**Hand-over after the visit to the panel plant**

They move large building panels with frame grippers and want to stop doing it by crane. They need a six-axis industrial robot arm for heavy payloads, standing on a pedestal. It picks a panel low in front, tips it upright, swings round and lays it down. With similar customers we expect 500 a year. Price matters about as usual: a middle-class machine.

**What it must do**
- Carry 180 kg, gripper included, with the centre of gravity up to 250 mm ahead of the tool face and 200 mm off its axis.
- Reach 3,100 mm from the pedestal's centre to the wrist centre.
- Serve stations all round the pedestal, with no dead sector.
- Bend the wrist 110° either way, and roll both forearm and tool 300° either way.
- Move the three main axes at 70°/s, the wrist at 90°/s and the tool's rotation at 140°/s. Over a cycle, joints average about a third of top speed.
- Repeat within 0.15 mm.
- If a main axis runs away at full speed and load, only cheap parts may need changing.

**Site**
- Dusty and hosed down: IP65.
- The platform is calculated for 1,377 kg, including whatever joins the arm to the pedestal.
- Any motor must be changeable with the arm in place.

**What it must fit**
- Pedestal: flat top, twelve M20 screws from below on an 830 mm circle.
- Tool: ISO 9409-1, 160 mm pitch circle.
- Forklift tines up to 150 mm wide, for placing it.
- A separate control cabinet, with a 600 V DC link and 24 V.
- The gripper needs air at 6 bar, 24 V and a field bus.

A second line may later want less reach, with most spare parts shared.

---

## What 180 kg does at 3.1 m

I set the shoulder (A2) 350 mm ahead of the turning axis (A1), the elbow (A3) 1,250 mm on, and the wrist centre 1,500 mm beyond that, on a line 55 mm under the elbow. Reach is 350 + 1,250 + √(1,500² + 55²) = 3,101 mm. The tool face lies 230 mm past the wrist centre.

The load weighs 180 × 9.81 = 1,766 N. At full stretch it acts 3.23 m from A2 and 1.98 m from A3. About A5 its longest lever is √(480² + 200²) = 520 mm.

Two motor sizes serve all six axes. The large one gives 28 N m at 1,200 rpm, a third of its top speed, and the small one 9.5 N m. Rated torque is motor × ratio × 0.85, less belt and bevel losses in the wrist.

| Axis | Needs, N m | Ratio | Rated / peak, N m | Top speed |
|---|---|---|---|---|
| A1 | inertia only | 240 | 5,700 / 12,000 | 87°/s |
| A2 | 10,800 at full reach, before balancing (estimate) | 255 | 6,070 / 17,000 | 78°/s |
| A3 | load 3,500, wrist about 1,260 (estimate) | 250 | 5,950 / 14,000 | 78°/s |
| A4 | 920, and the hand's own weight | 159 | 1,200 / 2,400 | 100°/s |
| A5 | 920, and the hand's own weight | 159 | 1,170 / 2,400 | 109°/s |
| A6 | 350 | 119 | 820 / 1,800 | 156°/s |

The fastest motor is A1's: 87/6 × 240 = 3,480 rpm, against a limit of 3,500. All six reducers are bought cycloidal units with their own main bearings, so most joints are just a face, a pilot and a ring of screws.

## The choices that shape the arm

| Question | Taken | Turned down |
|---|---|---|
| Weight on A2 | springs in a swinging drum | No balance: the motor needs 10,800 / (255 × 0.85) = 50 N m against 28. Gas cylinder: lighter, but its charge must be checked on every site |
| End of A1's travel | a stop that trails along | A fixed pin and horn allow less than 360° |
| Wrist motors | behind the elbow | At the wrist, 36 kg at about 1.3 m adds 460 N m to A3 and widens the wrist |
| Link arm | ductile iron box | The same box in aluminium bends about 2.4 times as far |

## Springs that pull hardest when the arm lies level

The rod pulls on a pin 200 mm from A2. With the link arm upright, pin, A2 and drum trunnions lie in one line, so the force has no lever. With it level, the rod has come out 228 mm and the lever is 192 mm.

Two nested springs, 28 and 22 mm wire, give about 15 kN with the rod in and 36 kN with the link arm level: 36 × 0.192 = 6.9 kN m. The worst remainder is about 5,300 N m, with the link arm 45° forward (estimate), under the 6,070 rated.

Trunnion and crank pins slide out, so the drum comes off whole. Before that, with the link arm upright, four long screws through the drum's end plate must take the springs' 15 kN off the pins.

## More than a full turn, with cables inside

A1 turns ±185°. A pin under the column pushes a loose ring round the base's tower until a buffer on the ring meets a horn. The ring travels 38° either way.

At 87°/s the load alone holds ½ × 180 × 3.58² × 1.52² = 2.7 kJ. With the arm it is about 4.1 kJ, shared by two polyurethane buffers of 70 × 70. An estimated 85 kN peak acts about 100 mm below the 60 mm pin's seat and bends it to about 400 MPa, so it is alloy steel.

The harness lies round the tower in four conduits whose bend rolls along as the column turns. The 40 mm conduits bend at 124 mm and the 28 mm ones at 90 mm, both over three diameters. A thin wall keeps them off the stop.

Above the column, the tool's lines climb the outside of the link arm. The motor harness runs behind them, held by the same clamp screws. Air, field bus and valve supply pass over the arm, and the tool hose then loops behind the elbow. The 24 V runs on from the valve block into that hose, since the gripper needs it as well as the valves.

## Three drives down one forearm

The A4, A5 and A6 motors stand in a row on the rear face. The middle one drives the inner line directly; belts drive the two tubes round it. The tubes are 60, 45 and 35 mm outside.

The inner tube turns at up to 3,500 rpm. Pinned over its own 951 mm it whirls near 6,200 rpm; a solid 15 mm shaft would whirl near 2,000. The slim end shafts lower the real figure to perhaps 4,500, to be tested.

In the fork, belts and mitre gears carry A5 and A6 round the corner. The price is coupling: turning A4 or A5 also turns the shafts behind it, and the controller must correct for that.

A separate 400 mm extension sits between arm housing and wrist. A shorter one gives less reach, with new tubes, cables and hoses. It can't be left out, since the joints at its two ends differ.

## Materials and processes at 500 a year

This volume pays for patterns and drilling jigs, but hardly for dies. Castings carry 3 mm of stock at machined faces.

| Pieces | Material | Process |
|---|---|---|
| Base, column, link arm | ductile iron | sand cast, milled |
| Arm housing, extension, wrist housing, fork, swing body, drum | aluminium A356 | sand cast, milled |
| Pedestal ring | mild steel S235 | plasma-cut, faced, drilled |
| Shroud; drum front plate | mild steel S235 | laser-cut; rolled, or milled |
| Loop guide | aluminium 5052-H32 | laser-cut, rolled, welded |
| Motor plate | aluminium 6061-T6 | laser-cut blank, bored |
| Drive tubes | steel C45 | drawn tube, sawn, reamed |
| Shafts that needles run on | case-hardening steel 16MnCr5 | turned or drawn bar, hardened, ground |
| Tool flange | steel C45 | turned, drilled |

Iron goes where stiffness counts and the mass stays near the pedestal. Aluminium goes from the elbow outward, where each kilogram loads A2 and A3, and into the lightly stressed drum.

## Putting it together, and taking it apart

1. Base on its ring, then stop ring and loop guide.
2. Column with the A1 reducer, then shroud and connector boxes.
3. A2 reducer, A1 and A2 motors, link arm, counterbalance.
4. Arm housing, built on a bench with shafts and belts.
5. Wrist, whose three splines enter one after another. The small motors follow, so that the tubes turn freely until then.
6. Harness, covers and fork pockets.

The arm's two belts are tensioned through side windows with the motors on; the fork's two lie under a cover.

A dead A3 motor can't turn the arm over to drain it, so A3's oil room has a plug on top and one underneath. With the arm up to 75° from level, the lower plug lets the oil down to 117 × cos 75° = 30 mm under the axis; the motor's shaft seal opens only 22.5 mm under it. With the arm upside down, the upper plug does the same. A steeper arm must first be tipped by A2. The lower plug sits in a recess that leaves 11 mm of the arm's side wall.

## Check against the brief

| Target | Verdict |
|---|---|
| Reach 3,100 mm | Met: 3,101 |
| 180 kg at the given offset | Rated torques cover the static loads; motor heat and main bearings to be tested, once the bearings' tilting moments are worked out against the reducers' ratings |
| All-round work | Met: 370° |
| Wrist travel | Met by the joints: ±125° bend, ±350° rolls; with the gripper's hoses across the wrist, to be tested |
| Speeds | Motor speeds allow them for single axes; loaded and combined moves to be tested |
| 0.15 mm | To be tested |
| Runaway | To be tested; crushed buffers are renewed. A motor that still drives must be reckoned in first: A2's drive must be limited to the 17,000 N m that the reducer bears, for the motor could give 107 × 255 × 0.85 = 23,200. Over 9° of crush, 17,000 N m adds 2.7 kJ to the run's 2.5 kJ. If that is too much, the buffers must grow |
| IP65 | To be tested on motors, gears and boxes; shroud and rear cover only shield cables |
| 1,377 kg | **Missed**: about 1,575 kg with the ring (estimate) |
| Pedestal, tool face | Met: twelve M20 on 830 mm; eleven M10 on 160 mm, with a 100 mm centring bore |
| Cabinet | Met: connectors for motors, brakes and data; large motors draw at most 71 A through plugs for 75 A, small ones 25 A through plugs for 30 A, all rated for 630 V |
| Gripper supply | **Partly missed**: air, field bus and 24 V reach the wrist housing; the last loop to the gripper is still to be laid out, with its length and holders chosen so that the wrist can bend and roll |
| Tines of 150 mm | Width met: 156 mm inside the pockets; both roofs lie at one height, since a step of 13 mm over the 900 mm between them would tilt the arm by 0.8°; the lift is to be tested |
| Motors changed in place | The layout allows it, with the axis propped (its brake sits in the motor) and A2 or A3 drained first; to be tested |
| Shorter version | Met by layout: a shorter extension and tubes; motors, reducers and the other castings stay |
| Price | Not costed; needs quotes for castings, motors and reducers |

The platform must be recalculated for 1,575 − 1,377 = 198 kg more, corrected once the arm is weighed, and strengthened if it falls short, before the arm stands on it. If the buyer can't do that, the arm must be lightened by as much, at a cost in stiffness; iron castings and steel springs are what I traded for stiffness and simple upkeep. Other weak spots:
- A4 and A6 have only the controller's limits. These must be safety-rated, or a fault can tear the hoses.
- With the A2 buffer fully crushed, the outer spring is 3 mm from solid. Its tolerances, and both springs' fatigue life between the two end forces, must be worked out before release; a spring that falls short must be redrawn.
- At top speed the large motors give only half their rated torque, so long fast moves near full reach will heat them. How much has to be calculated from the panel plant's own cycle.

The model that follows still lacks the last loop to the gripper. That holds up its release, and so do the questions of the platform and the springs.

design.py (build123d, millimetres) builds the pieces and their assembly, and ends with product, the parts list, where each made piece names the folder of its shop programs. Its other words: bodies: what moves as one, the first standing still; joins: how the copies of a body hold; joints: a tree, each at 0 in the pose drawn; stops: copies that meet at the end of a range; loops: pins that close a linkage; couples: gears, screws, belts and cables; followers: pushed along until they touch; springs: their two ends; cables: drawn only; order: each copy with the way it comes from, and how far; show: about six seconds of the product at work; stands: false if it is held, hung or bolted down; mounted: what a wall, door or bench holds; pushed: stays until it is moved on; yearly: how many are made in a year; spec: the ratings, loads, sizes and flows of such a product; drives: what moves each axis; tools: tool points with their payload. Part 1 of 6:

FILE: design.py
"""The robot faces -x; its left side looks to -y."""

import math
from collections import defaultdict, namedtuple
from functools import cache

from build123d import *


# ---------------------------------------------------------------- axes
A2_X, A2_Z = -350, 750  # shoulder, from the middle of the foot
LINK = 1250  # shoulder to elbow
DROP = 55  # the forearm's line lies this far under the elbow
FOREARM = 1500  # elbow to wrist centre
HAND = 230  # wrist centre to flange face
TURN, LEAN, RISE, ROLL, BEND = -3, 36.5, 41, 0, 85  # column; link arm back from upright; forearm up from level; fork; hand down
A1_RANGE, A2_RANGE, A3_RANGE, A4_RANGE, A5_RANGE, A6_RANGE = 185, (-146, 0), (-119, 155), 350, 125, 350
STOCK = 3  # left on castings where they are machined
FIT, SHRINK_FIT = 0.02, 0.08  # interference of a press fit, and of a heavy one
PLAY = 0.06  # clearance of a sliding fit
# The iron is EN-GJS-500-7, and the aluminium castings are aged to T6
# Screws are of grade 12.9; those that bear on aluminium or go into it are tightened as 8.8. All but the earth screws go in with threadlocker
# Machined joint faces and the seats of covers get liquid sealant

X, Y, Z = Vector(1, 0, 0), Vector(0, 1, 0), Vector(0, 0, 1)
CUT, KEEP = Mode.SUBTRACT, Mode.INTERSECT
PITCH = {3: 0.5, 4: 0.7, 5: 0.8, 6: 1, 8: 1.25, 10: 1.5, 12: 1.75, 16: 2, 20: 2.5, 24: 3}
CLEAR = {3: 3.4, 4: 4.5, 5: 5.5, 6: 6.6, 8: 9, 10: 11, 12: 13.5, 16: 17.5, 24: 26}
COUNTERBORE = {5: 10, 6: 11, 8: 15, 10: 18, 12: 20, 16: 26}


# ---------------------------------------------------------------- sketches and features
def facing(origin, up, x=None):
    """A work plane at origin that looks along up."""
    return Plane(origin, x_dir=Y if x is None and abs(up.X) > 0.9 else X if x is None else x, z_dir=up)


def polar(r, degrees):
    return r * math.cos(math.radians(degrees)), r * math.sin(math.radians(degrees))


def ring_of(circle, count):
    """Points on a pitch circle, half a step off the x axis."""
    return [polar(circle / 2, 360 * (k + 0.5) / count) for k in range(count)]


def corners(width, height, x=0, y=0, r=0):
    return [(x + i * width / 2, y + j * height / 2, r)[:3 if r else 2] for i, j in ((-1, -1), (1, -1), (1, 1), (-1, 1))]


def contour(points):
    """A closed wire through corners (x, y) or (x, y, radius)."""
    turns = []
    for before, here, after in zip([points[-1], *points], points, [*points[1:], points[0]]):
        p = Vector(*here[:2])
        u, v = (Vector(*before[:2]) - p).normalized(), (Vector(*after[:2]) - p).normalized()
        r, half = here[2] if len(here) > 2 else 0, math.radians(u.get_angle(v)) / 2
        turns.append((p + u * (r / math.tan(half)), p + (u + v).normalized() * (r / math.sin(half) - r), p + v * (r / math.tan(half))) if r else (p,))
    edges = []
    for turn, following in zip(turns, [*turns[1:], turns[0]]):
        if len(turn) == 3:
            edges.append(Edge.make_three_point_arc(*turn))
        if (following[0] - turn[-1]).length > 1e-6:
            edges.append(Edge.make_line(turn[-1], following[0]))
    return Wire(edges)


def pear(r1, r2, span, lean=0, at=(0, 0)):
    """A closed wire round two circles, the second one span away from the first."""
    a = math.degrees(math.acos((r1 - r2) / span))
    near, far = [Vector(*polar(r1, k)) for k in (a, 180, -a)], [Vector(*polar(r2, k)) + X * span for k in (-a, 0, a)]
    edges = [Edge.make_three_point_arc(*near), Edge.make_line(near[2], far[0]), Edge.make_three_point_arc(*far), Edge.make_line(far[2], near[0])]
    return Pos(*at) * Rot(0, 0, lean) * Wire(edges)


def sketch(outline):
    return Face(outline if isinstance(outline, Wire) else contour(outline))


def prism(outline, low, high, plane=Plane.XY, edge=0):
    """The outline drawn out from low to high; edge rounds the rims of both ends."""
    solid = Solid.extrude(plane.offset(low) * sketch(outline), plane.z_dir * (high - low))
    return solid.fillet(edge, [e for e in solid.edges() if abs((e @ 0 - e @ 1).dot(plane.z_dir)) < 1e-4]) if edge else solid


def slab(outline, low, high, plane=Plane.XY, mode=Mode.ADD, edge=0):
    add(prism(outline, low, high, plane, edge), mode=mode)


def side_slab(outline, y0, y1, mode=Mode.ADD, edge=0):
    """An outline in x and z, from y0 to y1."""
    slab(outline, -y1, -y0, Plane.XZ, mode, edge)


def spun(profile, plane=Plane.XY):
    """A half section (r, z) turned about the plane's normal."""
    return plane * Solid.revolve(Plane.XZ * sketch(profile), 360, Axis.Z)


def turned(profile, plane=Plane.XY, mode=Mode.ADD):
    revolve(plane * (Plane.XZ * sketch(profile)), Axis(plane.origin, plane.z_dir), mode=mode)


def rod(d, low, high, plane=Plane.XY, at=(0, 0)):
    return Solid.make_cylinder(d / 2, high - low, Plane(plane.from_local_coords((*at, low)), plane.x_dir, plane.z_dir))


def rounds(d, low, high, plane=Plane.XY, at=((0, 0),), mode=Mode.ADD):
    add([rod(d, low, high, plane, p) for p in at], mode=mode)


def band(inner, outer, low, high, edge=0):
    """The half section of a ring, with its edges broken."""
    a, b = inner / 2, outer / 2
    if not edge:
        return [(a, low), (b, low), (b, high), (a, high)]
    inside = [(a + edge, high), (a, high - edge), (a, low + edge), (a + edge, low)] if a else [(0, high), (0, low)]
    return [(b - edge, low), (b, low + edge), (b, high - edge), (b - edge, high), *inside]


def eased(rows, count):
    """Rows at even steps, on curves through the given ones that never overshoot them."""
    steps = [b[0] - a[0] for a, b in zip(rows, rows[1:])]
    rates = [[(v - u) / h for u, v in zip(a, b)] for a, b, h in zip(rows, rows[1:], steps)]
    slopes = [rates[0], *([2 * p * q / (p + q) if p * q > 0 else 0 for p, q in zip(a, b)] for a, b in zip(rates, rates[1:])), rates[-1]]
    out = []
    for i in range(count):
        s = rows[0][0] + i * sum(steps) / (count - 1)
        k = min(sum(r[0] <= s for r in rows), len(steps)) - 1
        t, h = (s - rows[k][0]) / steps[k], steps[k]
        out.append([(1 + 2 * t) * (1 - t) ** 2 * a + t * (1 - t) ** 2 * h * p + t * t * (3 - 2 * t) * b + t * t * (t - 1) * h * q
                    for a, b, p, q in zip(rows[k], rows[k + 1], slopes[k], slopes[k + 1])])
    return out


def flowing(rows, plane, wall=0, count=10):
    """A smooth body along the plane's normal through rows (place, u0, u1, v0, v1, corner radius); with a wall, the room in it."""
    return Solid.make_loft([plane.offset(s) * contour(corners(u1 - u0 - 2 * wall, v1 - v0 - 2 * wall, (u0 + u1) / 2, (v0 + v1) / 2, r - wall))
                            for s, u0, u1, v0, v1, r in eased(rows, count)])


# A seat's plane lies on its floor and looks at the cutter: a round or ring-shaped cut, high above that floor. fits: its "bore" or "spigot" is a fit.
# mouth: how far above the floor a bore begins that has a lead-in for a seal.
Seat = namedtuple("Seat", "name plane d high inner fits mouth", defaults=(0, None, 0))
LEAD_IN, LEAD_IN_ANGLE = 1.5, 30
# A flat's plane lies under its middle: a straight cut, long by wide.
Flat = namedtuple("Flat", "name plane long wide high")
# The plane of holes lies where they enter. kind: "drill", "blind", "ream", "tap" or "tap through". head: a counterbore (d, depth). lead: metal that stands above the plane.
# A blind hole has a flat floor. pitch: that of a fine thread.
Holes = namedtuple("Holes", "name plane points d depth kind head lead pitch", defaults=("drill", None, 0, None))
Bolts = namedtuple("Bolts", "m circle count")


def tapped(name, plane, bolts, depth, **more):
    return Holes(name, plane, ring_of(*bolts[1:]), bolts.m, depth, "tap", **more)


def passing(name, plane, bolts, depth, **more):
    return Holes(name, plane, ring_of(*bolts[1:]), CLEAR[bolts.m], depth, **more)


def spot_face(name, plane, d, deep=STOCK):
    """A flat seat on the plane, so far under a cast face."""
    return Holes(name, plane.offset(deep), [(0, 0)], d, deep, "blind")


def side_face(name, plane, up, wide, below, above):
    """A seat on the plane, made by the side of a cutter of 20 that comes from up."""
    return Flat(name, facing(plane.origin + plane.z_dir * 10 - up * below, up, up.cross(plane.z_dir)), wide + 20, 20, below + above)


def pitch_of(h):
    return h.pitch or PITCH[h.d]


def hole_section(h):
    top = h.lead + 0.5
    mouth = [(0, top), (h.head[0] / 2, top), (h.head[0] / 2, -h.head[1]), (h.d / 2, -h.head[1])] if h.head else [(0, top), (h.d / 2, top)]
    if h.kind != "tap":
        return [*mouth, (h.d / 2, -h.depth), (0, -h.depth)]
    core, floor = (h.d - pitch_of(h)) / 2, -h.depth - 2 * pitch_of(h)
    return [*mouth, (h.d / 2, -h.depth), (core, -h.depth), (core, floor), (0, floor)]


def machined(seats=(), holes=()):
    """Cuts seats, flats and holes from the part in hand."""
    for s in seats:
        if isinstance(s, Flat):
            slab(corners(s.long, s.wide, r=min(10, s.wide / 2)), 0, s.high, s.plane, CUT)
        else:
            turned(band(s.inner, s.d, 0, s.high), s.plane, CUT)
            if s.mouth:
                r, flare = s.d / 2, math.tan(math.radians(LEAD_IN_ANGLE))
                turned([(r - flare, s.mouth - LEAD_IN - 1), (r + (LEAD_IN + 1) * flare, s.mouth + 1), (r - flare, s.mouth + 1)], s.plane, CUT)
    if holes:
        add([h.plane.location * Pos(*p) * tool for h in holes for tool in [spun(hole_section(h))] for p in h.points], mode=CUT)


# A panel of sheet: its outline, round holes (x, y, d) or cut-outs, and flanges (from, to, angle, panel) on edges that have the panel on their left.
Panel = namedtuple("Panel", "outline holes flanges", defaults=((), ()))
Sheet = namedtuple("Sheet", "thick radius panel")


def panel_face(panel):
    return Face(sketch(panel.outline).outer_wire(), [h if isinstance(h, Wire) else Wire.make_circle(h[2] / 2, Plane((*h[:2], 0))) for h in panel.holes])


def edge_frame(a, b):
    return Pos(*b) * Rot(0, 0, math.degrees(math.atan2(a[1] - b[1], a[0] - b[0])))


def bend_axis(sheet, angle):
    return sheet.thick + sheet.radius if angle > 0 else -sheet.radius


def flange_frame(sheet, flange):
    a, b, angle, _ = flange
    return edge_frame(a, b) * Pos(0, 0, bend_axis(sheet, angle)) * Rot(angle, 0, 0) * Pos(0, 0, -bend_axis(sheet, angle))


def flange_solids(sheet, flange):
    a, b, angle, panel = flange
    section = Plane.XZ * sketch([(0, 0), (math.dist(a, b), 0), (math.dist(a, b), sheet.thick), (0, sheet.thick)])
    bend = Solid.revolve(section, abs(angle), Axis((0, 0, bend_axis(sheet, angle)), X if angle > 0 else -X))
    return [edge_frame(a, b) * bend, *(flange_frame(sheet, flange) * s for s in panel_solids(sheet, panel))]


def panel_solids(sheet, panel):
    return [Solid.extrude(panel_face(panel), Z * sheet.thick), *(s for f in panel.flanges for s in flange_solids(sheet, f))]


def folded(sheet):
    with BuildPart() as part:
        add(panel_solids(sheet, sheet.panel))
    return part.part


# ---------------------------------------------------------------- involute splines, 25 degrees, centred on their flanks
SPLINES = {15: (0.5, 28), 30: (0.6, 48), 44: (1, 42)}  # size: module, teeth
SPLINE_ANGLE, SPLINE_LONG, SPLINE_LEAD, SPLINE_PLAY = 25, 21, 1.5, 0.05
SPLINE_UNDER = 0.4  # the tips lie this far under the size, so that bearings and seals pass over them
NECK, NECK_R = 8, 1.5  # the hob runs out here


def spline_root(size):
    return size - 4.5 * SPLINES[size][0]


def spline_bore(size):
    return round(size - 3.2 * SPLINES[size][0], 1)


def spline_flanks(size, root, tip, play=0):
    """Three points of each flank in turn; a tooth lies on +x."""
    module, teeth = SPLINES[size]
    base, involute = module * teeth * math.cos(math.radians(SPLINE_ANGLE)), lambda a: math.tan(a) - a
    half = [(d / 2, math.degrees((math.pi / 2 + play / module) / teeth + involute(math.radians(SPLINE_ANGLE)) - involute(math.acos(min(1, base / d))))) for d in (root, (root + tip) / 2, tip)]
    return [[polar(r, 360 * k / teeth + way * a) for r, a in half[::-way]] for k in range(teeth) for way in (-1, 1)]


def toothed(flanks):
    return Wire([e for a, b in zip(flanks, [*flanks[1:], flanks[0]]) for e in (Edge.make_three_point_arc(*a), Edge.make_line(a[-1], b[0]))])


def hub_flanks(size):
    return spline_flanks(size, spline_bore(size) - 0.2, size, SPLINE_PLAY)


def shaft_spline(size, low, high):
    add(rod(size + 2, low, high) - prism(toothed(spline_flanks(size, spline_root(size), size)), low, high), mode=CUT)


def hub_spline(size, low, high):
    rounds(spline_bore(size), low, high, mode=CUT)
    slab(toothed(hub_flanks(size)), low, high, mode=CUT)


# ---------------------------------------------------------------- bought: cycloidal reducers
# z = 0 is the case's mounting face and the output looks to +z. start: where the inside begins. cranks: their circle's radius, or 0 for one central eccentric.
Reducer = namedtuple("Reducer", "name ratio kg flange thick spigot sunk body length face bore race start case_bolts out_bolts pilot cranks")
A1_GEAR = Reducer("A1", 240, 104, 460, 30, 390, 42, 390, 82, 88, 360, 24, -42, Bolts(12, 425, 24), Bolts(16, 270, 18), 220, 85)
A2_GEAR = Reducer("A2", 255, 86, 420, 30, 350, 42, 350, 82, 88, 320, 22, -42, Bolts(12, 385, 24), Bolts(16, 230, 16), 180, 75)
A3_GEAR = Reducer("A3", 250, 48, 370, 25, 300, 42, 300, 45, 50, 272, 18, -42, Bolts(12, 335, 24), Bolts(12, 180, 18), 130, 62)
A4_GEAR = Reducer("A4", 159, 11, 205, 14, 160, 4, 168, 71, 75, 156, 10, 3, Bolts(8, 186, 20), Bolts(10, 120, 12), 90, 0)
A5_GEAR = Reducer("A5", 159, 10, 205, 14, 166, 25, 168, 31, 35, 156, 10, -25, Bolts(8, 186, 16), Bolts(10, 116, 10), 0, 0)
A6_GEAR = A5_GEAR._replace(name="A6", ratio=119, pilot=80, out_bolts=Bolts(10, 124, 10))
# A1 to A3 run in oil; the wrist's reducers and bevel gears run in grease, which lip seals and sealed needle bearings keep from the belts
PILOT_HIGH = 5
CENTRING, CENTRING_SUNK, A5_DOWELS = (65, 75, 28), 8, [(-58, 0), (58, 0)]  # A5 goes in between the fork's cheeks, so a ring and two dowels locate it from outside
GAUGE_REACH, GAUGE_THREAD, GAUGE_GAP, NOTCH = 15, 10, 1, (6, 2)  # a cartridge's stem and thread; its gap to the next link, and the notch there
CASE_NOTCHES = {"A2": (258, 60), "A3": (90, 13), "A4": (90, 34)}  # degrees round a reducer's case, and along it
PINION, PINION_HUB, PLANETS = 30, 45, (-54, -44)
A1_OFFSET, CENTRE_WHEEL = 100, (-66, -56)  # the A1 motor stands beside the axis and drives the planets through a centre wheel
ECCENTRIC = 50  # the wrist reducers' input sleeve
CAM = 60  # its eccentrics
CORD, GROOVE, GROOVE_AT = 3, (2.4, 4), -12  # the O-ring; depth, width and place of its groove
FACE_RING, INPUT_SEAL = 167, (ECCENTRIC, 62, 7)  # A4 has its O-ring in the face of its flange, and a lip seal on its hollow input
PLUG_M, PLUG_PITCH, PLUG_LONG, PLUG_COLLAR, PLUG_RING, PLUG_SEAT = 16, 1.5, 12, (21, 3), (16.2, 20, 1.5), 24  # DIN 908 plugs on DIN 7603 rings, and their spot faces
GAUGE_SEAT = 20  # every cartridge stands on a face that is machined from its axis
A4_SUNK = 8.5  # the heads of the screws that hold the A4 case on the fork
KEY_LONG, KEY_SUNK, KEY_PROUD = 16, 3, 2


def key_width(d):
    return 5 if d < 20 else 8


def hub_keyway(bore, low, high):
    deep = bore / 2 + KEY_PROUD + 0.2
    slab(corners(deep, key_width(bore), x=deep / 2), low, high, mode=CUT)


def radial(r, degrees, z):
    """A plane that looks outward from the z axis; its x runs along that axis."""
    return facing((*polar(r, degrees), z), Vector(*polar(1, degrees)), Z)


def notch(plane):
    return Holes("gauge notch", plane, [(0, 0)], *NOTCH, "blind")


def notch_radius(g):
    return (g.flange if CASE_NOTCHES[g.name][1] < g.thick else g.body) / 2


def gauge_holes(plane, wall):
    """The thread for a cartridge, and the way for its stem through a thick wall."""
    if wall < 16:
        return [Holes("gauge", plane, [(0, 0)], 8, wall, "tap through")]
    return [Holes("gauge", plane, [(0, 0)], 8, GAUGE_THREAD + 2, "tap"), Holes("gauge stem", plane, [(0, 0)], 6.5, wall)]


def plug_holes(plane, wall, points=((0, 0),)):
    """The thread for a plug, and the way on through a wall."""
    return [Holes("plug", plane, points, PLUG_M, PLUG_LONG + 2, "tap", pitch=PLUG_PITCH), Holes("plug's way", plane, points, 12, wall)]


def stations(g):
    """Along a reducer: its first main bearing, the discs from and to, and the seal."""
    return g.start + 3, g.start + 3 + g.race, g.length - 10 - g.race, g.length - 10


def posts(g):
    return ([polar(g.cranks + 8, 60 + 120 * k) for k in range(3)], g.cranks * 0.8) if g.cranks else (ring_of(97, 6), 22)


def crank_places(g):
    return [polar(g.cranks, 120 * k) for k in range(3)] if g.cranks else []


@cache
def make_reducer_case(g):
    _, low, high, _ = stations(g)
    r, pins = g.bore / 2, g.bore / 2 - g.race / 2
    with BuildPart() as case:
        turned([(r, -g.sunk), (g.spigot / 2 - 1, -g.sunk), (g.spigot / 2, 1 - g.sunk), (g.spigot / 2, 0), (g.flange / 2 - 1, 0), (g.flange / 2, 1),
                (g.flange / 2, g.thick - 1), (g.flange / 2 - 1, g.thick), (g.body / 2, g.thick), (g.body / 2, g.length), (r, g.length),
                (r, high), (pins, high), (pins, low), (r, low)])
        if g is A4_GEAR:
            turned(band(FACE_RING - GROOVE[1], FACE_RING + GROOVE[1], 0, GROOVE[0]), mode=CUT)
        else:
            turned(band(g.spigot - 2 * GROOVE[0], g.spigot + 1, GROOVE_AT, GROOVE_AT + GROOVE[1]), mode=CUT)
        machined(holes=[passing("case", Plane.XY.offset(g.thick), g.case_bolts, g.thick, head=(14, A4_SUNK) if g is A4_GEAR else None)])
        if g.name in CASE_NOTCHES:
            machined(holes=[notch(radial(notch_radius(g), *CASE_NOTCHES[g.name]))])
    return case.part


@cache
def make_reducer_carrier(g):
    first, low, high, seal = stations(g)
    journal, shoulder, hole = g.bore / 2 - g.race, (g.bore - g.race) / 2, (ECCENTRIC + PLAY) / 2
    inside = hole if g is A4_GEAR else 0
    with BuildPart() as carrier:
        turned([(hole, g.start), (shoulder, g.start), (shoulder, first - 0.03), (journal, first - 0.03), (journal, low), (hole, low)])
        turned([(inside, high), (journal, high), (journal, seal + 0.03), (shoulder, seal + 0.03), (shoulder, g.face), (inside, g.face)])
        if g.pilot:
            turned(band(2 * inside, g.pilot, g.face - 1, g.face + PILOT_HIGH - 1, 0.5))
        if g is A4_GEAR:
            rounds(INPUT_SEAL[1], g.face + PILOT_HIGH - 1 - INPUT_SEAL[2], g.face + PILOT_HIGH, mode=CUT)
        if g is A1_GEAR:  # its drain, with a way from the sump over the output seal
            rounds(PLUG_M, g.face + PILOT_HIGH - 1 - PLUG_LONG, g.face + PILOT_HIGH, mode=CUT)
            rounds(12, high, g.face, mode=CUT)
            rounds(5, 0, g.bore / 2, facing((0, 0, seal - 3), -X), mode=CUT)
        if g is A5_GEAR:
            rounds(CENTRING[1] + PLAY / 2, g.face - CENTRING_SUNK, g.face, mode=CUT)
            rounds(10 + PLAY / 2, g.face - 16, g.face, at=A5_DOWELS, mode=CUT)
        rounds(posts(g)[1], low, high, at=posts(g)[0])
        if g.cranks:
            rounds(g.cranks / 2, g.start, high + 8, at=crank_places(g), mode=CUT)
        rounds(g.out_bolts.m, g.face - 1.8 * g.out_bolts.m, g.face, at=ring_of(*g.out_bolts[1:]), mode=CUT)
    return carrier.part


@cache
def make_main_bearing(g):
    with BuildPart() as bearing:
        turned(band(g.bore - 2 * g.race + PLAY, g.bore, 0, g.race, 1))
    return bearing.part


@cache
def make_output_seal(g):
    with BuildPart() as seal:
        turned(band(g.bore - 1.14 * g.race, g.bore, 0, 7))
    return seal.part


@cache
def make_o_ring(g):
    r, z = (FACE_RING / 2, GROOVE[0] - CORD / 2) if g is A4_GEAR else (g.spigot / 2 - GROOVE[0] + CORD / 2, GROOVE_AT + GROOVE[1] / 2)
    with BuildPart() as ring:
        with Locations((0, 0, z)):
            Torus(r, CORD / 2)
    return ring.part


@cache
def make_cycloid_disc(g):
    """The lobes stand clear of the pin ring"""
    _, low, high, _ = stations(g)
    tip, lobes = (g.bore - g.race) / 2 - 0.5, 39
    rim = [Edge.make_three_point_arc(*(polar(r, 360 * (k + f) / lobes) for r, f in ((tip * 0.965, 0), (tip, 0.5), (tip * 0.965, 1)))) for k in range(lobes)]
    with BuildPart() as disc:
        slab(Wire(rim), 0, (high - low) / 2 - 0.5)
        rounds((ECCENTRIC if g.cranks else CAM) + PLAY, 0, high - low, mode=CUT)
        rounds(posts(g)[1], 0, high - low, at=posts(g)[0], mode=CUT)
        if g.cranks:
            rounds(g.cranks / 2, 0, high - low, at=crank_places(g), mode=CUT)
    return disc.part


@cache
def make_crankshaft(g):
    with BuildPart() as crank:
        rounds(g.cranks / 2, PLANETS[0], stations(g)[2] + 8)
        rounds(2 * g.cranks - PINION - 1, *PLANETS)  # planet wheel
    return crank.part


@cache
def make_centre_wheel():
    with BuildPart() as wheel:
        rounds(2 * A1_OFFSET - PINION - 1, *CENTRE_WHEEL)
        rounds(PINION, CENTRE_WHEEL[1], A1_GEAR.start)
        rounds(ECCENTRIC + PLAY, A1_GEAR.start, stations(A1_GEAR)[1])
    return wheel.part


@cache
def make_input_pinion(motor_face, tip):
    """On the reducer's z: it takes the shaft of a main motor whose flange lies at motor_face. Its teeth and those of the planets are left out"""
    with BuildPart() as pinion:
        r, end = PINION_HUB / 2, tip - 12  # the hardened hub runs past the seal, and has a lead-in for it
        turned([(0, motor_face + 6), (r, motor_face + 6), (r, end - 3), (r - 1.5, end), (PINION / 2, end), (PINION / 2, tip - 1), (PINION / 2 - 1, tip), (0, tip)])
        rounds(MAIN_MOTOR.shaft - FIT * 0.6, motor_face, motor_face + MAIN_MOTOR.out + 1, mode=CUT)
        hub_keyway(MAIN_MOTOR.shaft, motor_face, motor_face + MAIN_MOTOR.out + 1)
    return pinion.part


@cache
def make_input_socket(g, bore, low, deep):
    with BuildPart() as sleeve:
        rounds(ECCENTRIC, g.start, stations(g)[2] - PLAY)
        rounds(CAM, stations(g)[1] + PLAY, stations(g)[2] - PLAY)
        rounds(38, low, g.start)
        hub_spline(bore, low, low + deep)
    return sleeve.part


# ---------------------------------------------------------------- bought: servomotors
# z = 0 is the flange's face, the shaft points to +z, and the two sockets stand on the side +x.
Motor = namedtuple("Motor", "name rating kg flange body waist cap long spigot bolts shaft out bore sockets")
Plug = namedtuple("Plug", "name thread pitch d long")
MAIN_PLUG, WRIST_PLUG, SIGNAL_PLUG = Plug("Main motor plug", 40, 1.5, 46, 76), Plug("Motor plug", 23, 1, 27, 58), Plug("Resolver plug", 17, 1, 22, 46)
MAIN_MOTOR = Motor("Main motor", "36 Nm at standstill, 28 Nm at 1200 rpm, 13.6 Nm (5 kW) at 3500 rpm, 107 Nm peak",
                   27, 190, 176, 165, 156, 222, 180, Bolts(12, 215, 4), 32, 40, 164, ((-135, -20, MAIN_PLUG), (-190, 0, SIGNAL_PLUG)))
WRIST_MOTOR = Motor("Wrist motor", "11 Nm at standstill, 9.5 Nm at 1200 rpm, 6.5 Nm (2.4 kW) at 3500 rpm, 35 Nm peak",
                    12, 150, 148, 165, 140, 200, 130, Bolts(10, 165, 4), 25, 6, 112, ((-95, -16, WRIST_PLUG), (-150, 16, SIGNAL_PLUG)))
MOTOR_FLANGE, MOTOR_SPIGOT, STATOR = 14, 4, (-112, -30)
SHAFT = 15  # the thin shafts of the wrist drive


def octagon(across, corner, r=4):
    h = across / 2
    return [(i * u, j * v, r) for i, j, flip in ((1, 1, 0), (-1, 1, 1), (-1, -1, 0), (1, -1, 1)) for u, v in ((h, h - corner), (h - corner, h))[::1 - 2 * flip]]


def socket_plane(m, k):
    """The mouth of a motor's power (0) or resolver (1) socket."""
    z, y, plug = m.sockets[k]
    out = (m.cap if z < -m.waist else m.body) / 2 + (plug.d / 2 + 3 if m is MAIN_MOTOR else 22)
    return facing((out, y + 26, z), Y) if m is MAIN_MOTOR else facing((out, y, z + 26), Z)


@cache
def make_motor_housing(m):
    corner = m.body - (m.bolts.circle / 2 - m.bolts.m) * math.sqrt(2)
    with BuildPart() as housing:
        slab(octagon(m.flange, m.flange / 22, 2), -MOTOR_FLANGE, 0)
        turned(band(0, m.spigot, -1, MOTOR_SPIGOT, 0.5))
        slab(octagon(m.body, corner), -m.waist, -MOTOR_FLANGE)
        loft([Plane.XY.offset(z) * sketch(octagon(a, a / 4)) for z, a in ((-m.waist, m.cap), (12 - m.long, m.cap - 4), (-m.long, m.cap - 18))], ruled=True)
        turned([(0, -m.long), (21, -m.long), (19, -m.long - 15, 3), (0, -m.long - 15)])  # cap over the shaft's end
        add([Rot(0, 0, a) * prism(corners(4, 8, m.body / 2, y), 8 - m.waist, -MOTOR_FLANGE - 6) for a in (90, 180, 270) for y in (-22, 22)], mode=CUT)
        for k, (_, _, plug) in enumerate(m.sockets):  # angled sockets
            mouth = socket_plane(m, k)
            rounds(plug.d, -38, 0, mouth)
            rounds(plug.thread, 0, 8, mouth)
            slab(corners(36, plug.d - 1, mouth.origin.X - 20, 0, 3), -39, -13, mouth.shift_origin(mouth.origin - X * mouth.origin.X))
        # rooms for bearings, stator, brake and resolver
        r = m.bore / 2
        turned([(0, MOTOR_SPIGOT), (m.shaft / 2 + 1, MOTOR_SPIGOT), (m.shaft / 2 + 1, -6), (31, -6), (31, -22), (r, -22), (r, -155), (31, -155), (31, -171),
                (26, -171), (26, -192), (0, -192)], mode=CUT)
        rounds(CLEAR[m.bolts.m], -MOTOR_FLANGE, 0, at=ring_of(*m.bolts[1:]), mode=CUT)
    return housing.part


@cache
def make_motor_stator(m):
    r = m.bore / 2
    with BuildPart() as stator:
        turned([(r * 0.6, STATOR[0]), (r * 0.68, STATOR[0]), (r * 0.68, STATOR[0] - 7, 3), (r * 0.9, STATOR[0] - 7, 3), (r * 0.9, STATOR[0]), (r, STATOR[0]),
                (r, STATOR[1]), (r * 0.9, STATOR[1]), (r * 0.9, STATOR[1] + 7, 3), (r * 0.68, STATOR[1] + 7, 3), (r * 0.68, STATOR[1]), (r * 0.6, STATOR[1])])
    return stator.part


@cache
def make_motor_rotor(m):
    with BuildPart() as rotor:
        rounds(m.shaft, -171, m.out)
        rounds(m.shaft + 8, -154.95, -22.05)
        rounds(m.bore * 0.6 - 2, *STATOR)  # magnets
        rounds(m.bore * 0.7, -128, -124)  # brake disc
        rounds(20, -190, -171)  # resolver rotor
        if m is MAIN_MOTOR:
            slab(corners(6, key_width(m.shaft), x=m.shaft / 2 + KEY_PROUD - 3), 10, m.out - 3)
        else:
            hub_spline(SHAFT, -24, m.out)
    return rotor.part


@cache
def make_ring(inner, outer, high, edge=0.5):
    """Motor bearings, brakes and resolvers, shaft seals, bushes and washers."""
    with BuildPart() as ring:
        turned(band(inner, outer, 0, high, edge))
    return ring.part


# Of two pins that locate a piece, one is a sword pin: its head is g6, and keeps only two lands, of this share of its diameter
Pin = namedtuple("Pin", "d over long edge pressed")
FOOT_PIN, PLATE_PIN, GAUGE_PIN = Pin(20, 0.015, 60, 1.5, 26), Pin(8, 0.012, 24, 0.8, 12), Pin(6, 0.012, 24, 0.6, 10)
A5_PIN = Pin(10, 0.012, 30, 1, 16)  # the ring centres A5, so both of its dowels are sword pins
SWORD_UNDER, SWORD_LAND = 0.01, 0.15


def make_round_pin(p):
    return make_ring(0, p.d + p.over, p.long, p.edge)


@cache
def make_sword_pin(p):
    """The head is relieved along x, toward the round pin or the ring."""
    shank, head, land = (p.d + p.over) / 2, (p.d - SWORD_UNDER) / 2, p.d * SWORD_LAND / 2
    with BuildPart() as pin:
        turned([(0, 0), (shank - p.edge, 0), (shank, p.edge), (shank, p.pressed), (head, p.pressed), (head, p.long - p.edge), (head - p.edge, p.long), (0, p.long)])
        for s in (-1, 1):
            slab([(s * p.d / 3, 0), (s * land, head), (s * land, p.d), (s * p.d, p.d), (s * p.d, -p.d), (s * land, -p.d), (s * land, -head)], p.pressed, p.long, mode=CUT)
    return pin.part


@cache
def make_motor_plug(p):
    with BuildPart() as plug:
        r = p.d / 2
        turned([(p.thread / 2, 0), (r + 0.5, 0), (r + 0.5, 18), (r - 1, 19), (r - 1, p.long - 16), (r, p.long - 15), (r, p.long - 6), (r - 4, p.long), (0, p.long), (0, 8), (p.thread / 2, 8)])
    return plug.part


# ---------------------------------------------------------------- bought: screws, bearings, gears, belts
HEADS = {3: (5.5, 2.5), 4: (7, 3), 5: (8.5, 4), 6: (10, 5), 8: (13, 6), 10: (16, 8), 12: (18, 10), 16: (24, 14)}
WASHERS = {6: (11, 1), 8: (15, 1.6), 10: (20, 2)}  # captive under the head
FLANGE_NUTS = {6: (10, 6, 14.2), 8: (13, 8, 17.9)}  # serrated
Bearing = namedtuple("Bearing", "name bore outer wide")
B6002, B6006, B6010, B61818 = Bearing("6002", 15, 32, 9), Bearing("6006", 30, 55, 13), Bearing("6010", 50, 80, 16), Bearing("61818", 90, 115, 13)
HK1516, HK3016, HK4520 = Bearing("HK1516", 15, 21, 16), Bearing("HK3016", 30, 37, 16), Bearing("HK4520", 45, 52, 20)
CLIP, CLIP_GROOVE, CLIP_SLOT = 1, 14.3, 1.1  # a DIN 471 circlip for the thin shafts, and its groove
NIPPLE_LONG = 34
MODULE, BEVEL_TEETH, BEVEL_FACE, BEVEL_TOE, BEVEL_BACK = 2, 30, 12, 23, 41
BELT_PITCH, BELT_TOOTH, BELT_WIDE, PULLEY_WIDE = 5, 1.2, 16, 20  # AT5


def hexagon(across):
    return [polar(across / math.sqrt(3), 60 * k) for k in range(6)]


@cache
def make_screw(m, length):
    head, key = HEADS[m]
    with BuildPart() as screw:
        turned([(0, -length), (m / 2 - m / 25, -length), (m / 2, m / 25 - length), (m / 2, 0), (head / 2, 0), (head / 2, m * 0.9), (head / 2 - m / 10, m), (0, m)])
        slab(hexagon(key), m * 0.45, m, mode=CUT)
    return screw.part


@cache
def make_nut(m, across, high):
    with BuildPart() as nut:
        slab(hexagon(across), 0, high)
        rounds(m, 0, high, mode=CUT)
    return nut.part


@cache
def make_washer_screw(m, length):
    """z = 0 is the underside of its captive washer."""
    d, thick = WASHERS[m]
    with BuildPart() as screw:
        add(Pos(0, 0, thick) * make_screw(m, length))
        rounds(d, 0, thick)
    return screw.part


@cache
def make_flange_nut(m):
    across, high, flange = FLANGE_NUTS[m]
    with BuildPart() as nut:
        slab(hexagon(across), 0, high)
        turned([(0, 0), (flange / 2, 0), (flange / 2, 1.2), (across / 2 - 0.5, 2.4), (0, 2.4)])
        rounds(m, 0, high, mode=CUT)
    return nut.part


@cache
def make_gauge(reach):
    """A gauge cartridge. The zeroing probe takes the place of its cap, and pushes its pin out into a notch on the next link."""
    with BuildPart() as gauge:
        add(make_headed(8, GAUGE_THREAD, 13, 6, 12, 14))
        rounds(6, -reach, 0)
    return gauge.part


@cache
def make_headed(m, length, across, high, nose=0, reach=0):
    """Hexagon bolts, gauge cartridges and bulkhead fittings: a thread, a hexagon and a round nose."""
    with BuildPart() as fitting:
        turned(band(0, m, -length, 1, 0.5))
        slab(hexagon(across), 0, high)
        if nose:
            turned([(0, high), (nose / 2, high), (nose / 2, high + reach, 2), (0, high + reach)])
    return fitting.part


@cache
def make_oil_plug():
    """z = 0 is the underside of its collar."""
    (d, high), r = PLUG_COLLAR, PLUG_M / 2
    with BuildPart() as plug:
        turned([(0, -PLUG_LONG), (r - 1, -PLUG_LONG), (r, 1 - PLUG_LONG), (r, 0), (d / 2, 0), (d / 2, high - 0.5), (d / 2 - 0.5, high), (0, high)])
        slab(hexagon(8), high - 7.5, high, mode=CUT)
    return plug.part


@cache
def make_hose_nipple():
    """z = 0 is the face that its taper thread goes into."""
    with BuildPart() as nipple:
        turned(band(0, PLUG_M, 2 - PLUG_LONG, 3, 0.5))
        slab(hexagon(19), 2, 9)
        turned(band(0, 19, 9, NIPPLE_LONG, 1))  # the ferrule that is crimped on the hose
        rounds(9, -PLUG_LONG, NIPPLE_LONG, mode=CUT)
    return nipple.part


@cache
def make_circlip():
    """DIN 471, as it sits in its groove."""
    r = CLIP_GROOVE / 2
    with BuildPart() as clip:
        rounds(CLIP_GROOVE + 3.5, 0, CLIP, at=[(0, 0.45)])
        slab(corners(10, 5, 0, -r - 0.8, 1.5), 0, CLIP)
        rounds(CLIP_GROOVE, 0, CLIP, mode=CUT)
        slab(corners(3.2, 2 * r, 0, -r), 0, CLIP, mode=CUT)
        rounds(1.7, 0, CLIP, at=[(x, -r - 1.4) for x in (-3.3, 3.3)], mode=CUT)
    return clip.part


@cache
def make_buffer(b):
    with BuildPart() as buffer:
        turned([(0, -b.stud), (b.m / 2, -b.stud), (b.m / 2, 0), (b.d / 2, 0), (b.d / 2 - 1, b.high, 4), (0, b.high)])
    return buffer.part


@cache
def make_cap(d, dome, stem, deep):
    """A domed soft cap that is pressed into a hole."""
    with BuildPart() as cap:
        turned([(stem / 2 - 3, 2), (stem / 2 - 3, -deep), (stem / 2 - 0.5, -deep), (stem / 2 + 0.3, 1.5 - deep), (stem / 2 + 0.3, 0), (d / 2, 0), (d / 2, 2), (d / 3, dome, d / 3), (0, dome), (0, 2)])
    return cap.part


def race_split(b):
    return b.bore + (b.outer - b.bore) * 0.32


@cache
def make_inner_ring(b):
    r = race_split(b) / 2
    with BuildPart() as ring:
        turned([(b.bore / 2, 0), (r, 0), (r, b.wide / 3), (r + 1, b.wide / 3), (r + 1, b.wide * 2 / 3), (r, b.wide * 2 / 3), (r, b.wide), (b.bore / 2, b.wide)])
    return ring.part


@cache
def make_outer_ring(b):
    """The outer ring with its balls and seals."""
    r, o = race_split(b) / 2 + 0.03, b.outer / 2
    with BuildPart() as ring:
        turned([(r, 0.3), (o - 2.5, 0.3), (o - 2.5, 0), (o, 0), (o, b.wide), (o - 2.5, b.wide), (o - 2.5, b.wide - 0.3), (r, b.wide - 0.3)])
        rounds(2 * r + 2, b.wide / 3 - 0.03, b.wide * 2 / 3 + 0.03, mode=CUT)
    return ring.part


def make_needle_cup(b):
    return make_ring(b.bore + 2 * FIT, b.outer + FIT, b.wide)


@cache
def make_key(wide):
    with BuildPart() as key:
        slab(corners(KEY_LONG, wide, r=wide / 2), 0, KEY_SUNK + KEY_PROUD)
    return key.part


@cache
def make_bevel_gear(bore):
    """A straight mitre gear; its cone's apex is the origin, and a tooth lies on +x. The hub is as wide as the gear's back, and a low step on it bears on an inner ring."""
    r, lean = MODULE * BEVEL_TEETH / 2, math.sqrt(0.5)
    back = r / lean  # radius of the equivalent spur gear
    involute = lambda a: math.tan(a) - a
    flank = []
    for up in (-1.25, -0.6, 0, 0.55, 1.1):
        rho = back + up * MODULE
        half = (math.pi * MODULE / 2 - 0.15) / 2 / back + involute(math.radians(20)) - involute(math.acos(min(1, back * math.cos(math.radians(20)) / rho)))
        flank.append(((r + up * MODULE * lean) / (r - up * MODULE * lean), math.degrees(half / lean)))
    teeth = [(s, 360 * k / BEVEL_TEETH + way * a) for k in range(BEVEL_TEETH) for way in (-1, 1) for s, a in flank[::-way]]
    toe, tip = 1 - BEVEL_FACE / back, (r + MODULE * lean, r - MODULE * lean)
    with BuildPart() as gear:
        loft([Plane.XY.offset(z) * sketch([polar(s * z, a) for s, a in teeth]) for z in (15, BEVEL_BACK + 2)], ruled=True)
        turned([(0, BEVEL_TOE), (2 * r * toe - BEVEL_TOE, BEVEL_TOE), (tip[0] * toe, tip[1] * toe), tip, (r - 4, r + 4), (r - 4, BEVEL_BACK - 1), (19, BEVEL_BACK - 1), (19, BEVEL_BACK), (0, BEVEL_BACK)], mode=KEEP)
        rounds(bore, 0, BEVEL_BACK, mode=CUT)
        hub_keyway(bore, 0, BEVEL_BACK)
    return gear.part


def belt_seat(teeth):
    return teeth * BELT_PITCH / (2 * math.pi) - 0.6


@cache
def make_pulley(teeth, bore, hub, flanged):
    """z = 0 is the hub's end, which touches only the inner ring of a bearing. One pulley of each belt is plain, so that the belt slides on."""
    r, step = belt_seat(teeth), 360 / teeth
    with BuildPart() as pulley:
        slab([polar(r - sunk, step * (k + f)) for k in range(teeth) for sunk, f in ((0, 0), (0, 0.3), (BELT_TOOTH, 0.4), (BELT_TOOTH, 0.9))], hub, hub + PULLEY_WIDE)
        for z in (hub, hub + PULLEY_WIDE - 1.5) if flanged else ():
            rounds(2 * r + 5, z, z + 1.5)
        turned([(0, 0), (bore / 2 + 3, 0), (bore / 2 + 6, 0.8), (bore / 2 + 6, hub + 1), (0, hub + 1)])
        rounds(bore, 0, hub + PULLEY_WIDE, mode=CUT)
        hub_keyway(bore, 0, hub + PULLEY_WIDE)
    return pulley.part


# A belt round equal pulleys at the origin and at x = span. It is 1 longer than they need; an eccentric idler, so far along and on this side, takes that up.
Run = namedtuple("Run", "length teeth span along side")
IDLER_D, IDLER_HUB, IDLER_THROW, IDLER_FOOT, IDLER_SUNK, IDLER_BOSS = 40, 28, 4, 1, 9, 24


def idler_centre(run):
    slack = run.length - run.teeth * BELT_PITCH - 2 * run.span
    lift = math.sqrt(2 * slack * run.along * (run.span - run.along) / run.span)
    return run.along, run.side * round(belt_seat(run.teeth) - BELT_TOOTH + lift - IDLER_D / 2)


def idler_seat(run, place):
    """Under the idler's screw; the eccentric points along the belt, in the middle of its throw."""
    return Plane(place * Pos(*idler_centre(run), -IDLER_FOOT) * Pos(-IDLER_THROW, 0, 0))


def belt_spans(run, out):
    """The straight spans, from end to end, of a line that lies so far outside the roots of the belt's teeth."""
    r = belt_seat(run.teeth) + out
    wheels = [(Vector(), r), (Vector(run.span, 0), r), (Vector(*idler_centre(run)), IDLER_D / 2 + BELT_TOOTH + out)][::run.side]
    for (p, a), (q, b) in zip(wheels, [*wheels[1:], wheels[0]]):
        normal = (q - p).normalized().rotate(Axis.Z, -math.degrees(math.acos((a - b) / (q - p).length)))
        yield p + normal * a, q + normal * b


def belt_line(run, out):
    spans = list(belt_spans(run, out))
    wraps = [Edge.make_tangent_arc(end, end - start, following[0]) for (start, end), following in zip(spans, [*spans[1:], spans[0]])]
    return Wire([*wraps, *(Edge.make_line(start, end) for start, end in spans)])


@cache
def make_belt(run):
    """The teeth in mesh are left out"""
    low, high = (PULLEY_WIDE - BELT_WIDE) / 2, (PULLEY_WIDE + BELT_WIDE) / 2
    tooth = [(-1.8, -0.1), (-1.25, BELT_TOOTH), (1.25, BELT_TOOTH), (1.8, -0.1)]
    with BuildPart() as belt:
        slab(belt_line(run, 1.5), low, high)
        slab(belt_line(run, 0), low, high, mode=CUT)
        for start, end in belt_spans(run, 0):
            along = Plane(start, end - start, Z)
            steps = [along.shift_origin(along.from_local_coords((u, 0))) for u in range(0, int((end - start).length), BELT_PITCH)]
            add([prism(tooth, low, high, p) for p in steps if min(p.origin.X, run.span - p.origin.X) > 14])
    return belt.part


@cache
def make_idler_hub():
    """The screw lies on z."""
    with BuildPart() as hub:
        rounds(IDLER_HUB, 0, IDLER_FOOT + PULLEY_WIDE, at=[(IDLER_THROW, 0)])
        machined(holes=[Holes("screw", Plane.XY.offset(IDLER_FOOT + PULLEY_WIDE), [(0, 0)], 8.4, IDLER_FOOT + PULLEY_WIDE, head=(14, IDLER_SUNK)),
                        Holes("pin spanner", Plane.XY.offset(IDLER_FOOT + PULLEY_WIDE), [(IDLER_THROW + 8, 0)], 4, 6)])
    return hub.part


Buffer = namedtuple("Buffer", "d high m stud")
LARGE_BUFFER, BUFFER, WRIST_BUFFER = Buffer(70, 70, 12, 18), Buffer(63, 45, 12, 18), Buffer(40, 14, 8, 10)  # on A1 and A2, on A3, on A5
# A lug meets its buffer OVERRUN degrees beyond the controller's range. A run at full speed and load brings 4.1 kJ onto the two buffers of A1, 2.5 kJ on A2 and 0.7 kJ on A3:
# 5 to 9 J/cm3, with peaks of 85, 100 and 63 kN. Pin, lugs and blocks bear that; the crushed buffer is renewed
A2_BLOCK, A2_GUSSET, A3_BLOCK, LUG_WIDE, LUG_DEEP, OVERRUN = 64, 56, 54, 60, 64, 2
A2_CRUSH = 9  # the link arm runs on so many degrees into either buffer, clear of the counterbalance


def buffer_plane(b, centre, radius, y, limit, way):
    """The seat of a buffer that a lug, turning about an axis along y, meets just beyond the angle limit (from +x to +z)."""
    out, on = [Vector(u, 0, v) for u, v in (polar(1, limit + way * OVERRUN), polar(1, limit + way * (OVERRUN + 90)))]
    return facing(Vector(centre[0], y, centre[1]) + out * radius + on * (LUG_WIDE / 2 + b.high), -on, out)


# ---------------------------------------------------------------- base
FOOT_D, FOOT_FLATS, FOOT_PAD = 1000, 850, 40
FOOT_CIRCLE, FOOT_PAIR = 920, 7  # eight M24 in four pairs, each 7 degrees off a diagonal
FOOT_BOLTS = [polar(FOOT_CIRCLE / 2, 45 + 90 * k + s * FOOT_PAIR) for k in range(4) for s in (-1, 1)]
FOOT_PINS = ring_of(FOOT_CIRCLE, 4)
RING_D, RING_BORE, RING_THICK, WASHER = 1060, 760, 30, 6  # the top ring of the pedestal
RING_STOCK, RING_RIM, RING_BOLTS = 2, 784, Bolts(20, 830, 12)  # it is faced but for a rim inside the foot, and screwed to the pedestal from below
A1_FACE = 322  # the A1 reducer's case hangs under the column here
TOWER_TOP, TOWER_PLATE = A1_FACE - A1_GEAR.face, 26
SHROUD_R, SHROUD_TOP_R, SHROUD_Z, SHROUD_TOP, SHROUD_THICK = 410, 386, 108, 334, 2
SHROUD_TAPER = (SHROUD_R - SHROUD_TOP_R) / (SHROUD_TOP - SHROUD_Z)
RIM_HIGH, RIM_SCREWS = 24, (-74, 74)  # the side segments are screwed to the rim near their ends
PANEL_X, PANEL_Z, PANEL_LEAN, PANEL_WIDE, PANEL_HIGH = 620, 25, 15, 300, 215
PANEL = facing((PANEL_X, 0, PANEL_Z), Vector(math.cos(math.radians(PANEL_LEAN)), 0, math.sin(math.radians(PANEL_LEAN))), Y)  # across to +y, up along its slope
PANEL_TOP = PANEL.from_local_coords((0, PANEL_HIGH, 0))
PANEL_SCREWS = corners(PANEL_WIDE - 20, 165, 0, 115)
PANEL_THICK, PANEL_ROOF = 3, 188
GAUGE_PLATE, GAUGE_X, GAUGE_SCREWS, GAUGE_POST, GAUGE_POST_HIGH = (100, 124, 10), 480, corners(76, 100), (0, 48), 86
# The gauge plate is dowelled, through the panel's roof, to a bridge of the casting, so that A1 keeps its zero when the panel has been off
BRIDGE, BRIDGE_TOP, GAUGE_DOWELS = (108, 16), facing((GAUGE_X, 0, PANEL_TOP.Z), Z), [(s * 38, s * 24) for s in (-1, 1)]
ROOF_SCREWS = corners(86, 146)
CHEEK = 20
BOX, BOX_DEEP, BOX_WALL, LID = 160, 72, 4, 18
BOX_MIDDLE = (115, -87)  # up the panel, and behind it
BOX_SCREWS, BOX_PORT = corners(96, 128), 56
LID_SCREWS = corners(BOX - 18, BOX - 18)
BASE_EARTH = facing((572, -50, 56), Z)
CLAMP_SCREWS, CLAMP_RISE, CLAMP_DROP, HARNESS_RISE = [(0, -56), (0, 56)], 62, 18, 46  # a conduit's middle above the seat of each kind of clamp

TROUGH_FLOOR, FLOOR_THICK, RIB_WIDE = 52, 12, 46  # between tower and rim
# The harness loops round the tower in four conduits, two thick ones outside the bend and two thin ones inside it, each bent at three diameters or more.
# They end in a bracket on the base and in one under the column, and the bend rolls along at half the column's speed
LOOP_R, LOOP_D, LOOP_BEND, LOOP_END, LOOP_TURN = 341, (40, 28), 124, 35, 144  # the bend begins at LOOP_TURN degrees when A1 is at 0, and reaches the brackets at +-218
LOOP_LEVELS = TROUGH_FLOOR + LOOP_D[0] / 2, TROUGH_FLOOR + LOOP_D[0] / 2 + 2 * LOOP_BEND
LOOP_CONDUITS = [(s * d / 2, inward, d) for d, inward in zip(LOOP_D, (0, sum(LOOP_D) / 2)) for s in (-1, 1)]  # across, into the bend, and diameter
LOOP_RISE, LOOP_GRIP, LOOP_SHEET, LOOP_SCREWS = 26, 44, 2, [(-10, 0), (10, 0)]  # a bracket: the thick conduits' height over its seat, and its length along them
LOOP_PADS = [facing((*polar(LOOP_R, LOOP_END), z), Z * s, Vector(*polar(s, LOOP_END + 90))) for z, s in ((TROUGH_FLOOR, 1), (LOOP_LEVELS[1] + LOOP_RISE - 4, -1))]
# A wall keeps the loop from the A1 stop. Its shelf bears the upper leg in the sector that the bend never reaches
GUIDE_R, GUIDE_THICK, GUIDE_LOW, GUIDE_TOP, GUIDE_SEAM = 296, 2, TROUGH_FLOOR + 2, 296, 30  # the seam's angle
GUIDE_WINDOW, GUIDE_POSTS, GUIDE_SCREWS = (-108, 12, 196, 246), (-84, -12), (146, 171)  # angles and heights; a crushed buffer swells into the window
GUIDE_SEATS = [radial(GUIDE_R - 0.2, a, z) for a in GUIDE_POSTS for z in GUIDE_SCREWS]
SHELF_Z, SHELF_THICK, SHELF_R, SHELF_ARC, SHELF_AT, SHELF_RAMP = 254, 3, 384, 100, -25, 30
DRAIN, DRAIN_WALL = facing((STOCK - FOOT_FLATS / 2, 0, 22), -X), 27  # a hose leads the oil of A1 from under the reducer to a plug in the foot's front
# The A1 stop
# A pin under the column pushes a ring on the tower along, until the ring's other buffer meets a horn. So the column has more than a full turn.
# The ring lies on a ledge, and the reducer's case ends 1 above it. Each buffer lies on a chord of the pin's circle, square to the radius at TRAIL_LEAN degrees.
TRAIL_Z, TRAIL_THICK, TRAIL_BORE, TRAIL_D, TRAIL_R, TRAIL_AT = 214, 25, 384, 432, 262, -48
TRAIL_LEAN, TRAIL_AXIS, TRAIL_TIP, HORN_THICK = 20, 253, 288, 44
STOP_PIN_D, STOP_PIN_TOP, STOP_PIN_SEAT, STOP_GAP = 60, 412, 72, 1.5
STOP_PIN_FIT, TRAIL_CHORD = STOP_PIN_D + 2 * FIT, (LARGE_BUFFER.high + STOP_PIN_D / 2) / 2
TRAIL_SWING = A1_RANGE + OVERRUN - 180 + TRAIL_LEAN + math.degrees(math.asin(TRAIL_CHORD / TRAIL_R))
TRAIL_BUFFERS = [Plane(Rot(0, 0, s * TRAIL_LEAN) * facing((TRAIL_AXIS, -s * TRAIL_CHORD, TRAIL_THICK / 2), Y * s).location) for s in (-1, 1)]
STOP_PIN, STOP_LEVEL = polar(TRAIL_R, TRAIL_AT + 180), TRAIL_Z + TRAIL_THICK / 2  # the pin ends above this level, and the horns under it


Segment = namedtuple("Segment", "arc low screws")
SIDE_SEGMENT, REAR_SEGMENT = Segment(156.5, SHROUD_Z + 0.5, RIM_SCREWS), Segment(47, 238, ())
SIDE_TURNS = [side * (SIDE_SEGMENT.arc + REAR_SEGMENT.arc) / 2 for side in (1, -1)]


def shroud_radius(z):
    return SHROUD_R - (z - SHROUD_Z) * SHROUD_TAPER


def rim_screw(degrees):
    """The seat of a screw on the shroud's outside."""
    out, z = Vector(*polar(1, degrees)), SHROUD_Z + RIM_HIGH / 2
    return facing(out * shroud_radius(z) + Z * z, (out + Z * SHROUD_TAPER).normalized(), Z.cross(out))


def box_plane(side):
    """The floor of the box on the left (-1) or the right (1); its x looks to the rear."""
    return facing(PANEL.from_local_coords((side * PANEL_WIDE / 2, *BOX_MIDDLE)), Y * side, PANEL.z_dir)


BASE_SEATS = [
    Seat("foot", facing((0, 0, 0), -Z), FOOT_D + 10, STOCK + 1, 2 * 400),
    Seat("screw seat under the tower", facing((0, 0, TOWER_TOP - TOWER_PLATE), -Z), A1_GEAR.out_bolts.circle + 32, STOCK + 1, A1_GEAR.out_bolts.circle - 44),
    Seat("reducer face", facing((0, 0, TOWER_TOP), Z), TRAIL_BORE + 12, STOCK + 1, A1_GEAR.pilot - 30),
    Seat("reducer pilot", facing((0, 0, TOWER_TOP - PILOT_HIGH), Z), A1_GEAR.pilot + PLAY, PILOT_HIGH + STOCK + 1, 150, "bore"),
    Seat("trailing stop", facing((0, 0, TRAIL_Z), Z), TRAIL_BORE + 46, TOWER_TOP - TRAIL_Z + 1, TRAIL_BORE - 0.6, "spigot"), Seat("earth pad", BASE_EARTH, 40, STOCK + 1),
    Flat("top of the connector housing", BRIDGE_TOP.shift_origin((470, 0, PANEL_TOP.Z)), 220, PANEL_WIDE + 20, STOCK + 1),
    side_face("drain plug's seat", DRAIN, -Z, PLUG_SEAT, PLUG_SEAT / 2 + 1, DRAIN.origin.Z + STOCK + 1),
    *[Seat("bolt seat", facing((*p, FOOT_PAD), Z), 58, STOCK + 1) for p in FOOT_BOLTS]]
BASE_HOLES = [
    Holes("floor bolts", facing((0, 0, FOOT_PAD), Z), FOOT_BOLTS, CLEAR[24], FOOT_PAD + 1),
    Holes("locating pins", facing((0, 0, FOOT_PAD + STOCK), Z), FOOT_PINS, 20 + PLAY, FOOT_PAD + STOCK + 1, "ream"),
    passing("A1 carrier", facing((0, 0, TOWER_TOP), Z), A1_GEAR.out_bolts, TOWER_PLATE + 1),
    *[Holes("shroud", rim_screw(turn + a).offset(-SHROUD_THICK), [(0, 0)], 6, 12, "tap") for turn in SIDE_TURNS for a in RIM_SCREWS],
    Holes("connector panel", PANEL, PANEL_SCREWS, 8, 18, "tap"), Holes("earth", BASE_EARTH, [(0, 0)], 6, 16, "tap"), Holes("loop bracket", LOOP_PADS[0], LOOP_SCREWS, 6, 12, "tap"),
    *[Holes("loop guide", p, [(0, 0)], 6, 12, "tap") for p in GUIDE_SEATS],
    Holes("roof and gauge plate", BRIDGE_TOP, GAUGE_SCREWS + ROOF_SCREWS, 6, BRIDGE[1], "tap through"), Holes("gauge dowels", BRIDGE_TOP, GAUGE_DOWELS, 6 + FIT, BRIDGE[1] - 4, "ream"),
    Holes("drain", DRAIN, [(0, 0)], PLUG_M, DRAIN_WALL, "tap through", pitch=PLUG_PITCH),
    *[Holes("box", box_plane(s), BOX_SCREWS, 6, 13, "tap") for s in (-1, 1)]]


RING_TOP = Plane.XY.offset(RING_THICK)
RING_HOLES = [Holes("foot bolts", RING_TOP, FOOT_BOLTS, 24, RING_THICK, "tap through"), Holes("locating pins", RING_TOP, FOOT_PINS[::2], 20 - FIT, RING_THICK, "ream"),
              Holes("pedestal bolts", RING_TOP, ring_of(*RING_BOLTS[1:]), RING_BOLTS.m, RING_THICK, "tap through")]
RING_FACE = Seat("top face", RING_TOP, RING_D + 8, RING_STOCK, RING_RIM)


@cache
def base_casting():
    rim, top = SHROUD_R - SHROUD_THICK / math.cos(math.atan(SHROUD_TAPER)), TOWER_TOP + STOCK
    under, floor = TOWER_TOP - TOWER_PLATE - STOCK, TROUGH_FLOOR - FLOOR_THICK
    diagonals = [Rot(0, 0, 45 + 90 * k) for k in range(4)]
    with BuildPart() as room:  # the underside is hollow but for the bolt pads
        turned([(0, -5), (482, -5), (480, 34, 6), (426, 58, 30), (400, 100, 3), (398, floor, 24), (240, floor, 30), (176, under, 10), (0, under)])
        slab(corners(FOOT_FLATS - 30, FOOT_FLATS - 30), -5, top, mode=KEEP)
        add([d * prism([(426, -92, 16), (540, -125), (540, 125), (426, 92, 16)], -6, top) for d in diagonals], mode=CUT)
        add([d * prism([(404, -124, 24), (540, -178), (540, 178), (404, 124, 24)], FOOT_PAD - 10, top) for d in diagonals], mode=CUT)
        add([d * prism(corners(220, RIB_WIDE, 330, y), 4, 60) for d in diagonals for y in (-56, 56)], mode=CUT)  # ribs
        slab(corners(32, 50, 0, 9 * DRAIN.y_dir.Z, 14), -DRAIN_WALL, 0, DRAIN, CUT)
        slab(corners(44, 26, r=10), -FLOOR_THICK - 8, 0, LOOP_PADS[0], CUT)
    with BuildPart() as base:
        turned([(85, -STOCK), (FOOT_D / 2, -STOCK), (FOOT_D / 2 - 2, FOOT_PAD + 6, 8), (436, 72, 60), (SHROUD_R + 4, SHROUD_Z, 3), (rim, SHROUD_Z), (rim - RIM_HIGH * SHROUD_TAPER, SHROUD_Z + RIM_HIGH),
                (389, SHROUD_Z + RIM_HIGH, 6), (386, TROUGH_FLOOR, 12), (250, TROUGH_FLOOR, 24), (206, 176, 40), (TRAIL_BORE / 2 + 20, 200), (TRAIL_BORE / 2 + 20, TRAIL_Z + STOCK),
                (TRAIL_BORE / 2 + STOCK, TRAIL_Z + STOCK), (TRAIL_BORE / 2 + STOCK, top), (85, top)])
        slab(corners(FOOT_FLATS, FOOT_FLATS), -STOCK, top, mode=KEEP)
        add([d * prism([(418, -108, 22), (540, -160), (540, 160), (418, 108, 22)], FOOT_PAD + STOCK, top) for d in diagonals], mode=CUT)
        horn, face = [(190, 130), (TRAIL_D / 2 + 3, 200), (TRAIL_D / 2 + 3, STOP_LEVEL - STOP_GAP), (TRAIL_TIP, STOP_LEVEL - STOP_GAP, 10), (TRAIL_TIP, floor + 4), (190, floor + 4)], LARGE_BUFFER.high - TRAIL_CHORD
        add([Rot(0, 0, TRAIL_AT + s * (TRAIL_SWING + TRAIL_LEAN)) * prism(horn, *sorted((-s * face, -s * (face + HORN_THICK))), Plane.XZ) for s in (-1, 1)])
        post = [(190, floor + 4), (GUIDE_R - 8, floor + 4), (GUIDE_R - 8, 182, 3), (272, 182, 10), (236, 110), (190, 110)]
        add([Rot(0, 0, a) * prism(post, -9, 9, Plane.XZ) for a in GUIDE_POSTS] + [rod(16, -10, 0, p) for p in GUIDE_SEATS])
        # the connector housing: two cheeks, a floor and the bridge
        brow = PANEL.from_local_coords((0, PANEL_HIGH - 4, 0))
        side_slab([(368, 44), (410, 44), (410, PANEL_Z), (PANEL_X, PANEL_Z), (brow.X, brow.Z), (PANEL_TOP.X - 7, PANEL_TOP.Z + STOCK), (368, PANEL_TOP.Z + STOCK)], -PANEL_WIDE / 2, PANEL_WIDE / 2)
        add(room.part, mode=CUT)
        slab(corners(400, PANEL_WIDE - 2 * CHEEK, 540), 100, top + 10, mode=CUT)
        side_slab([(436, PANEL_Z + 14), (700, PANEL_Z + 14), (700, 110), (436, 110)], CHEEK - PANEL_WIDE / 2, PANEL_WIDE / 2 - CHEEK, CUT)
        slab(corners(BRIDGE[0], PANEL_WIDE - CHEEK), -BRIDGE[1], STOCK, BRIDGE_TOP)
        rounds(30, -20, STOCK, BASE_EARTH)
        rounds(BOX_PORT, -PANEL_WIDE - 1, 1, box_plane(1), mode=CUT)
    return base.part


@cache
def make_base():
    with BuildPart() as base:
        add(base_casting())
        machined(BASE_SEATS, BASE_HOLES)
    return base.part


@cache
def make_pedestal_ring():
    with BuildPart() as ring:
        turned(band(RING_BORE, RING_D, 0, RING_THICK + RING_STOCK))
        machined([RING_FACE], RING_HOLES)
    return ring.part


@cache
def make_loop_guide():
    first, last, low, high = GUIDE_WINDOW
    with BuildPart() as guide:
        turned(band(2 * GUIDE_R, 2 * (GUIDE_R + GUIDE_THICK), GUIDE_LOW, GUIDE_TOP))
        revolve(Rot(0, 0, first) * (Plane.XZ * sketch(band(GUIDE_R, 3 * GUIDE_R, low, high))), Axis.Z, last - first, mode=CUT)
        add([rod(CLEAR[6], -1, 2 * GUIDE_THICK, p) for p in GUIDE_SEATS], mode=CUT)
    return guide.part


# The shroud: two side segments and a short rear one, each with a flange turned out at both ends.
SEAM_GAP = 1.35  # degrees between two cones, filled by their flanges
SEAM_WIDE, SEAM_SCREWS = 16, (254, 280)
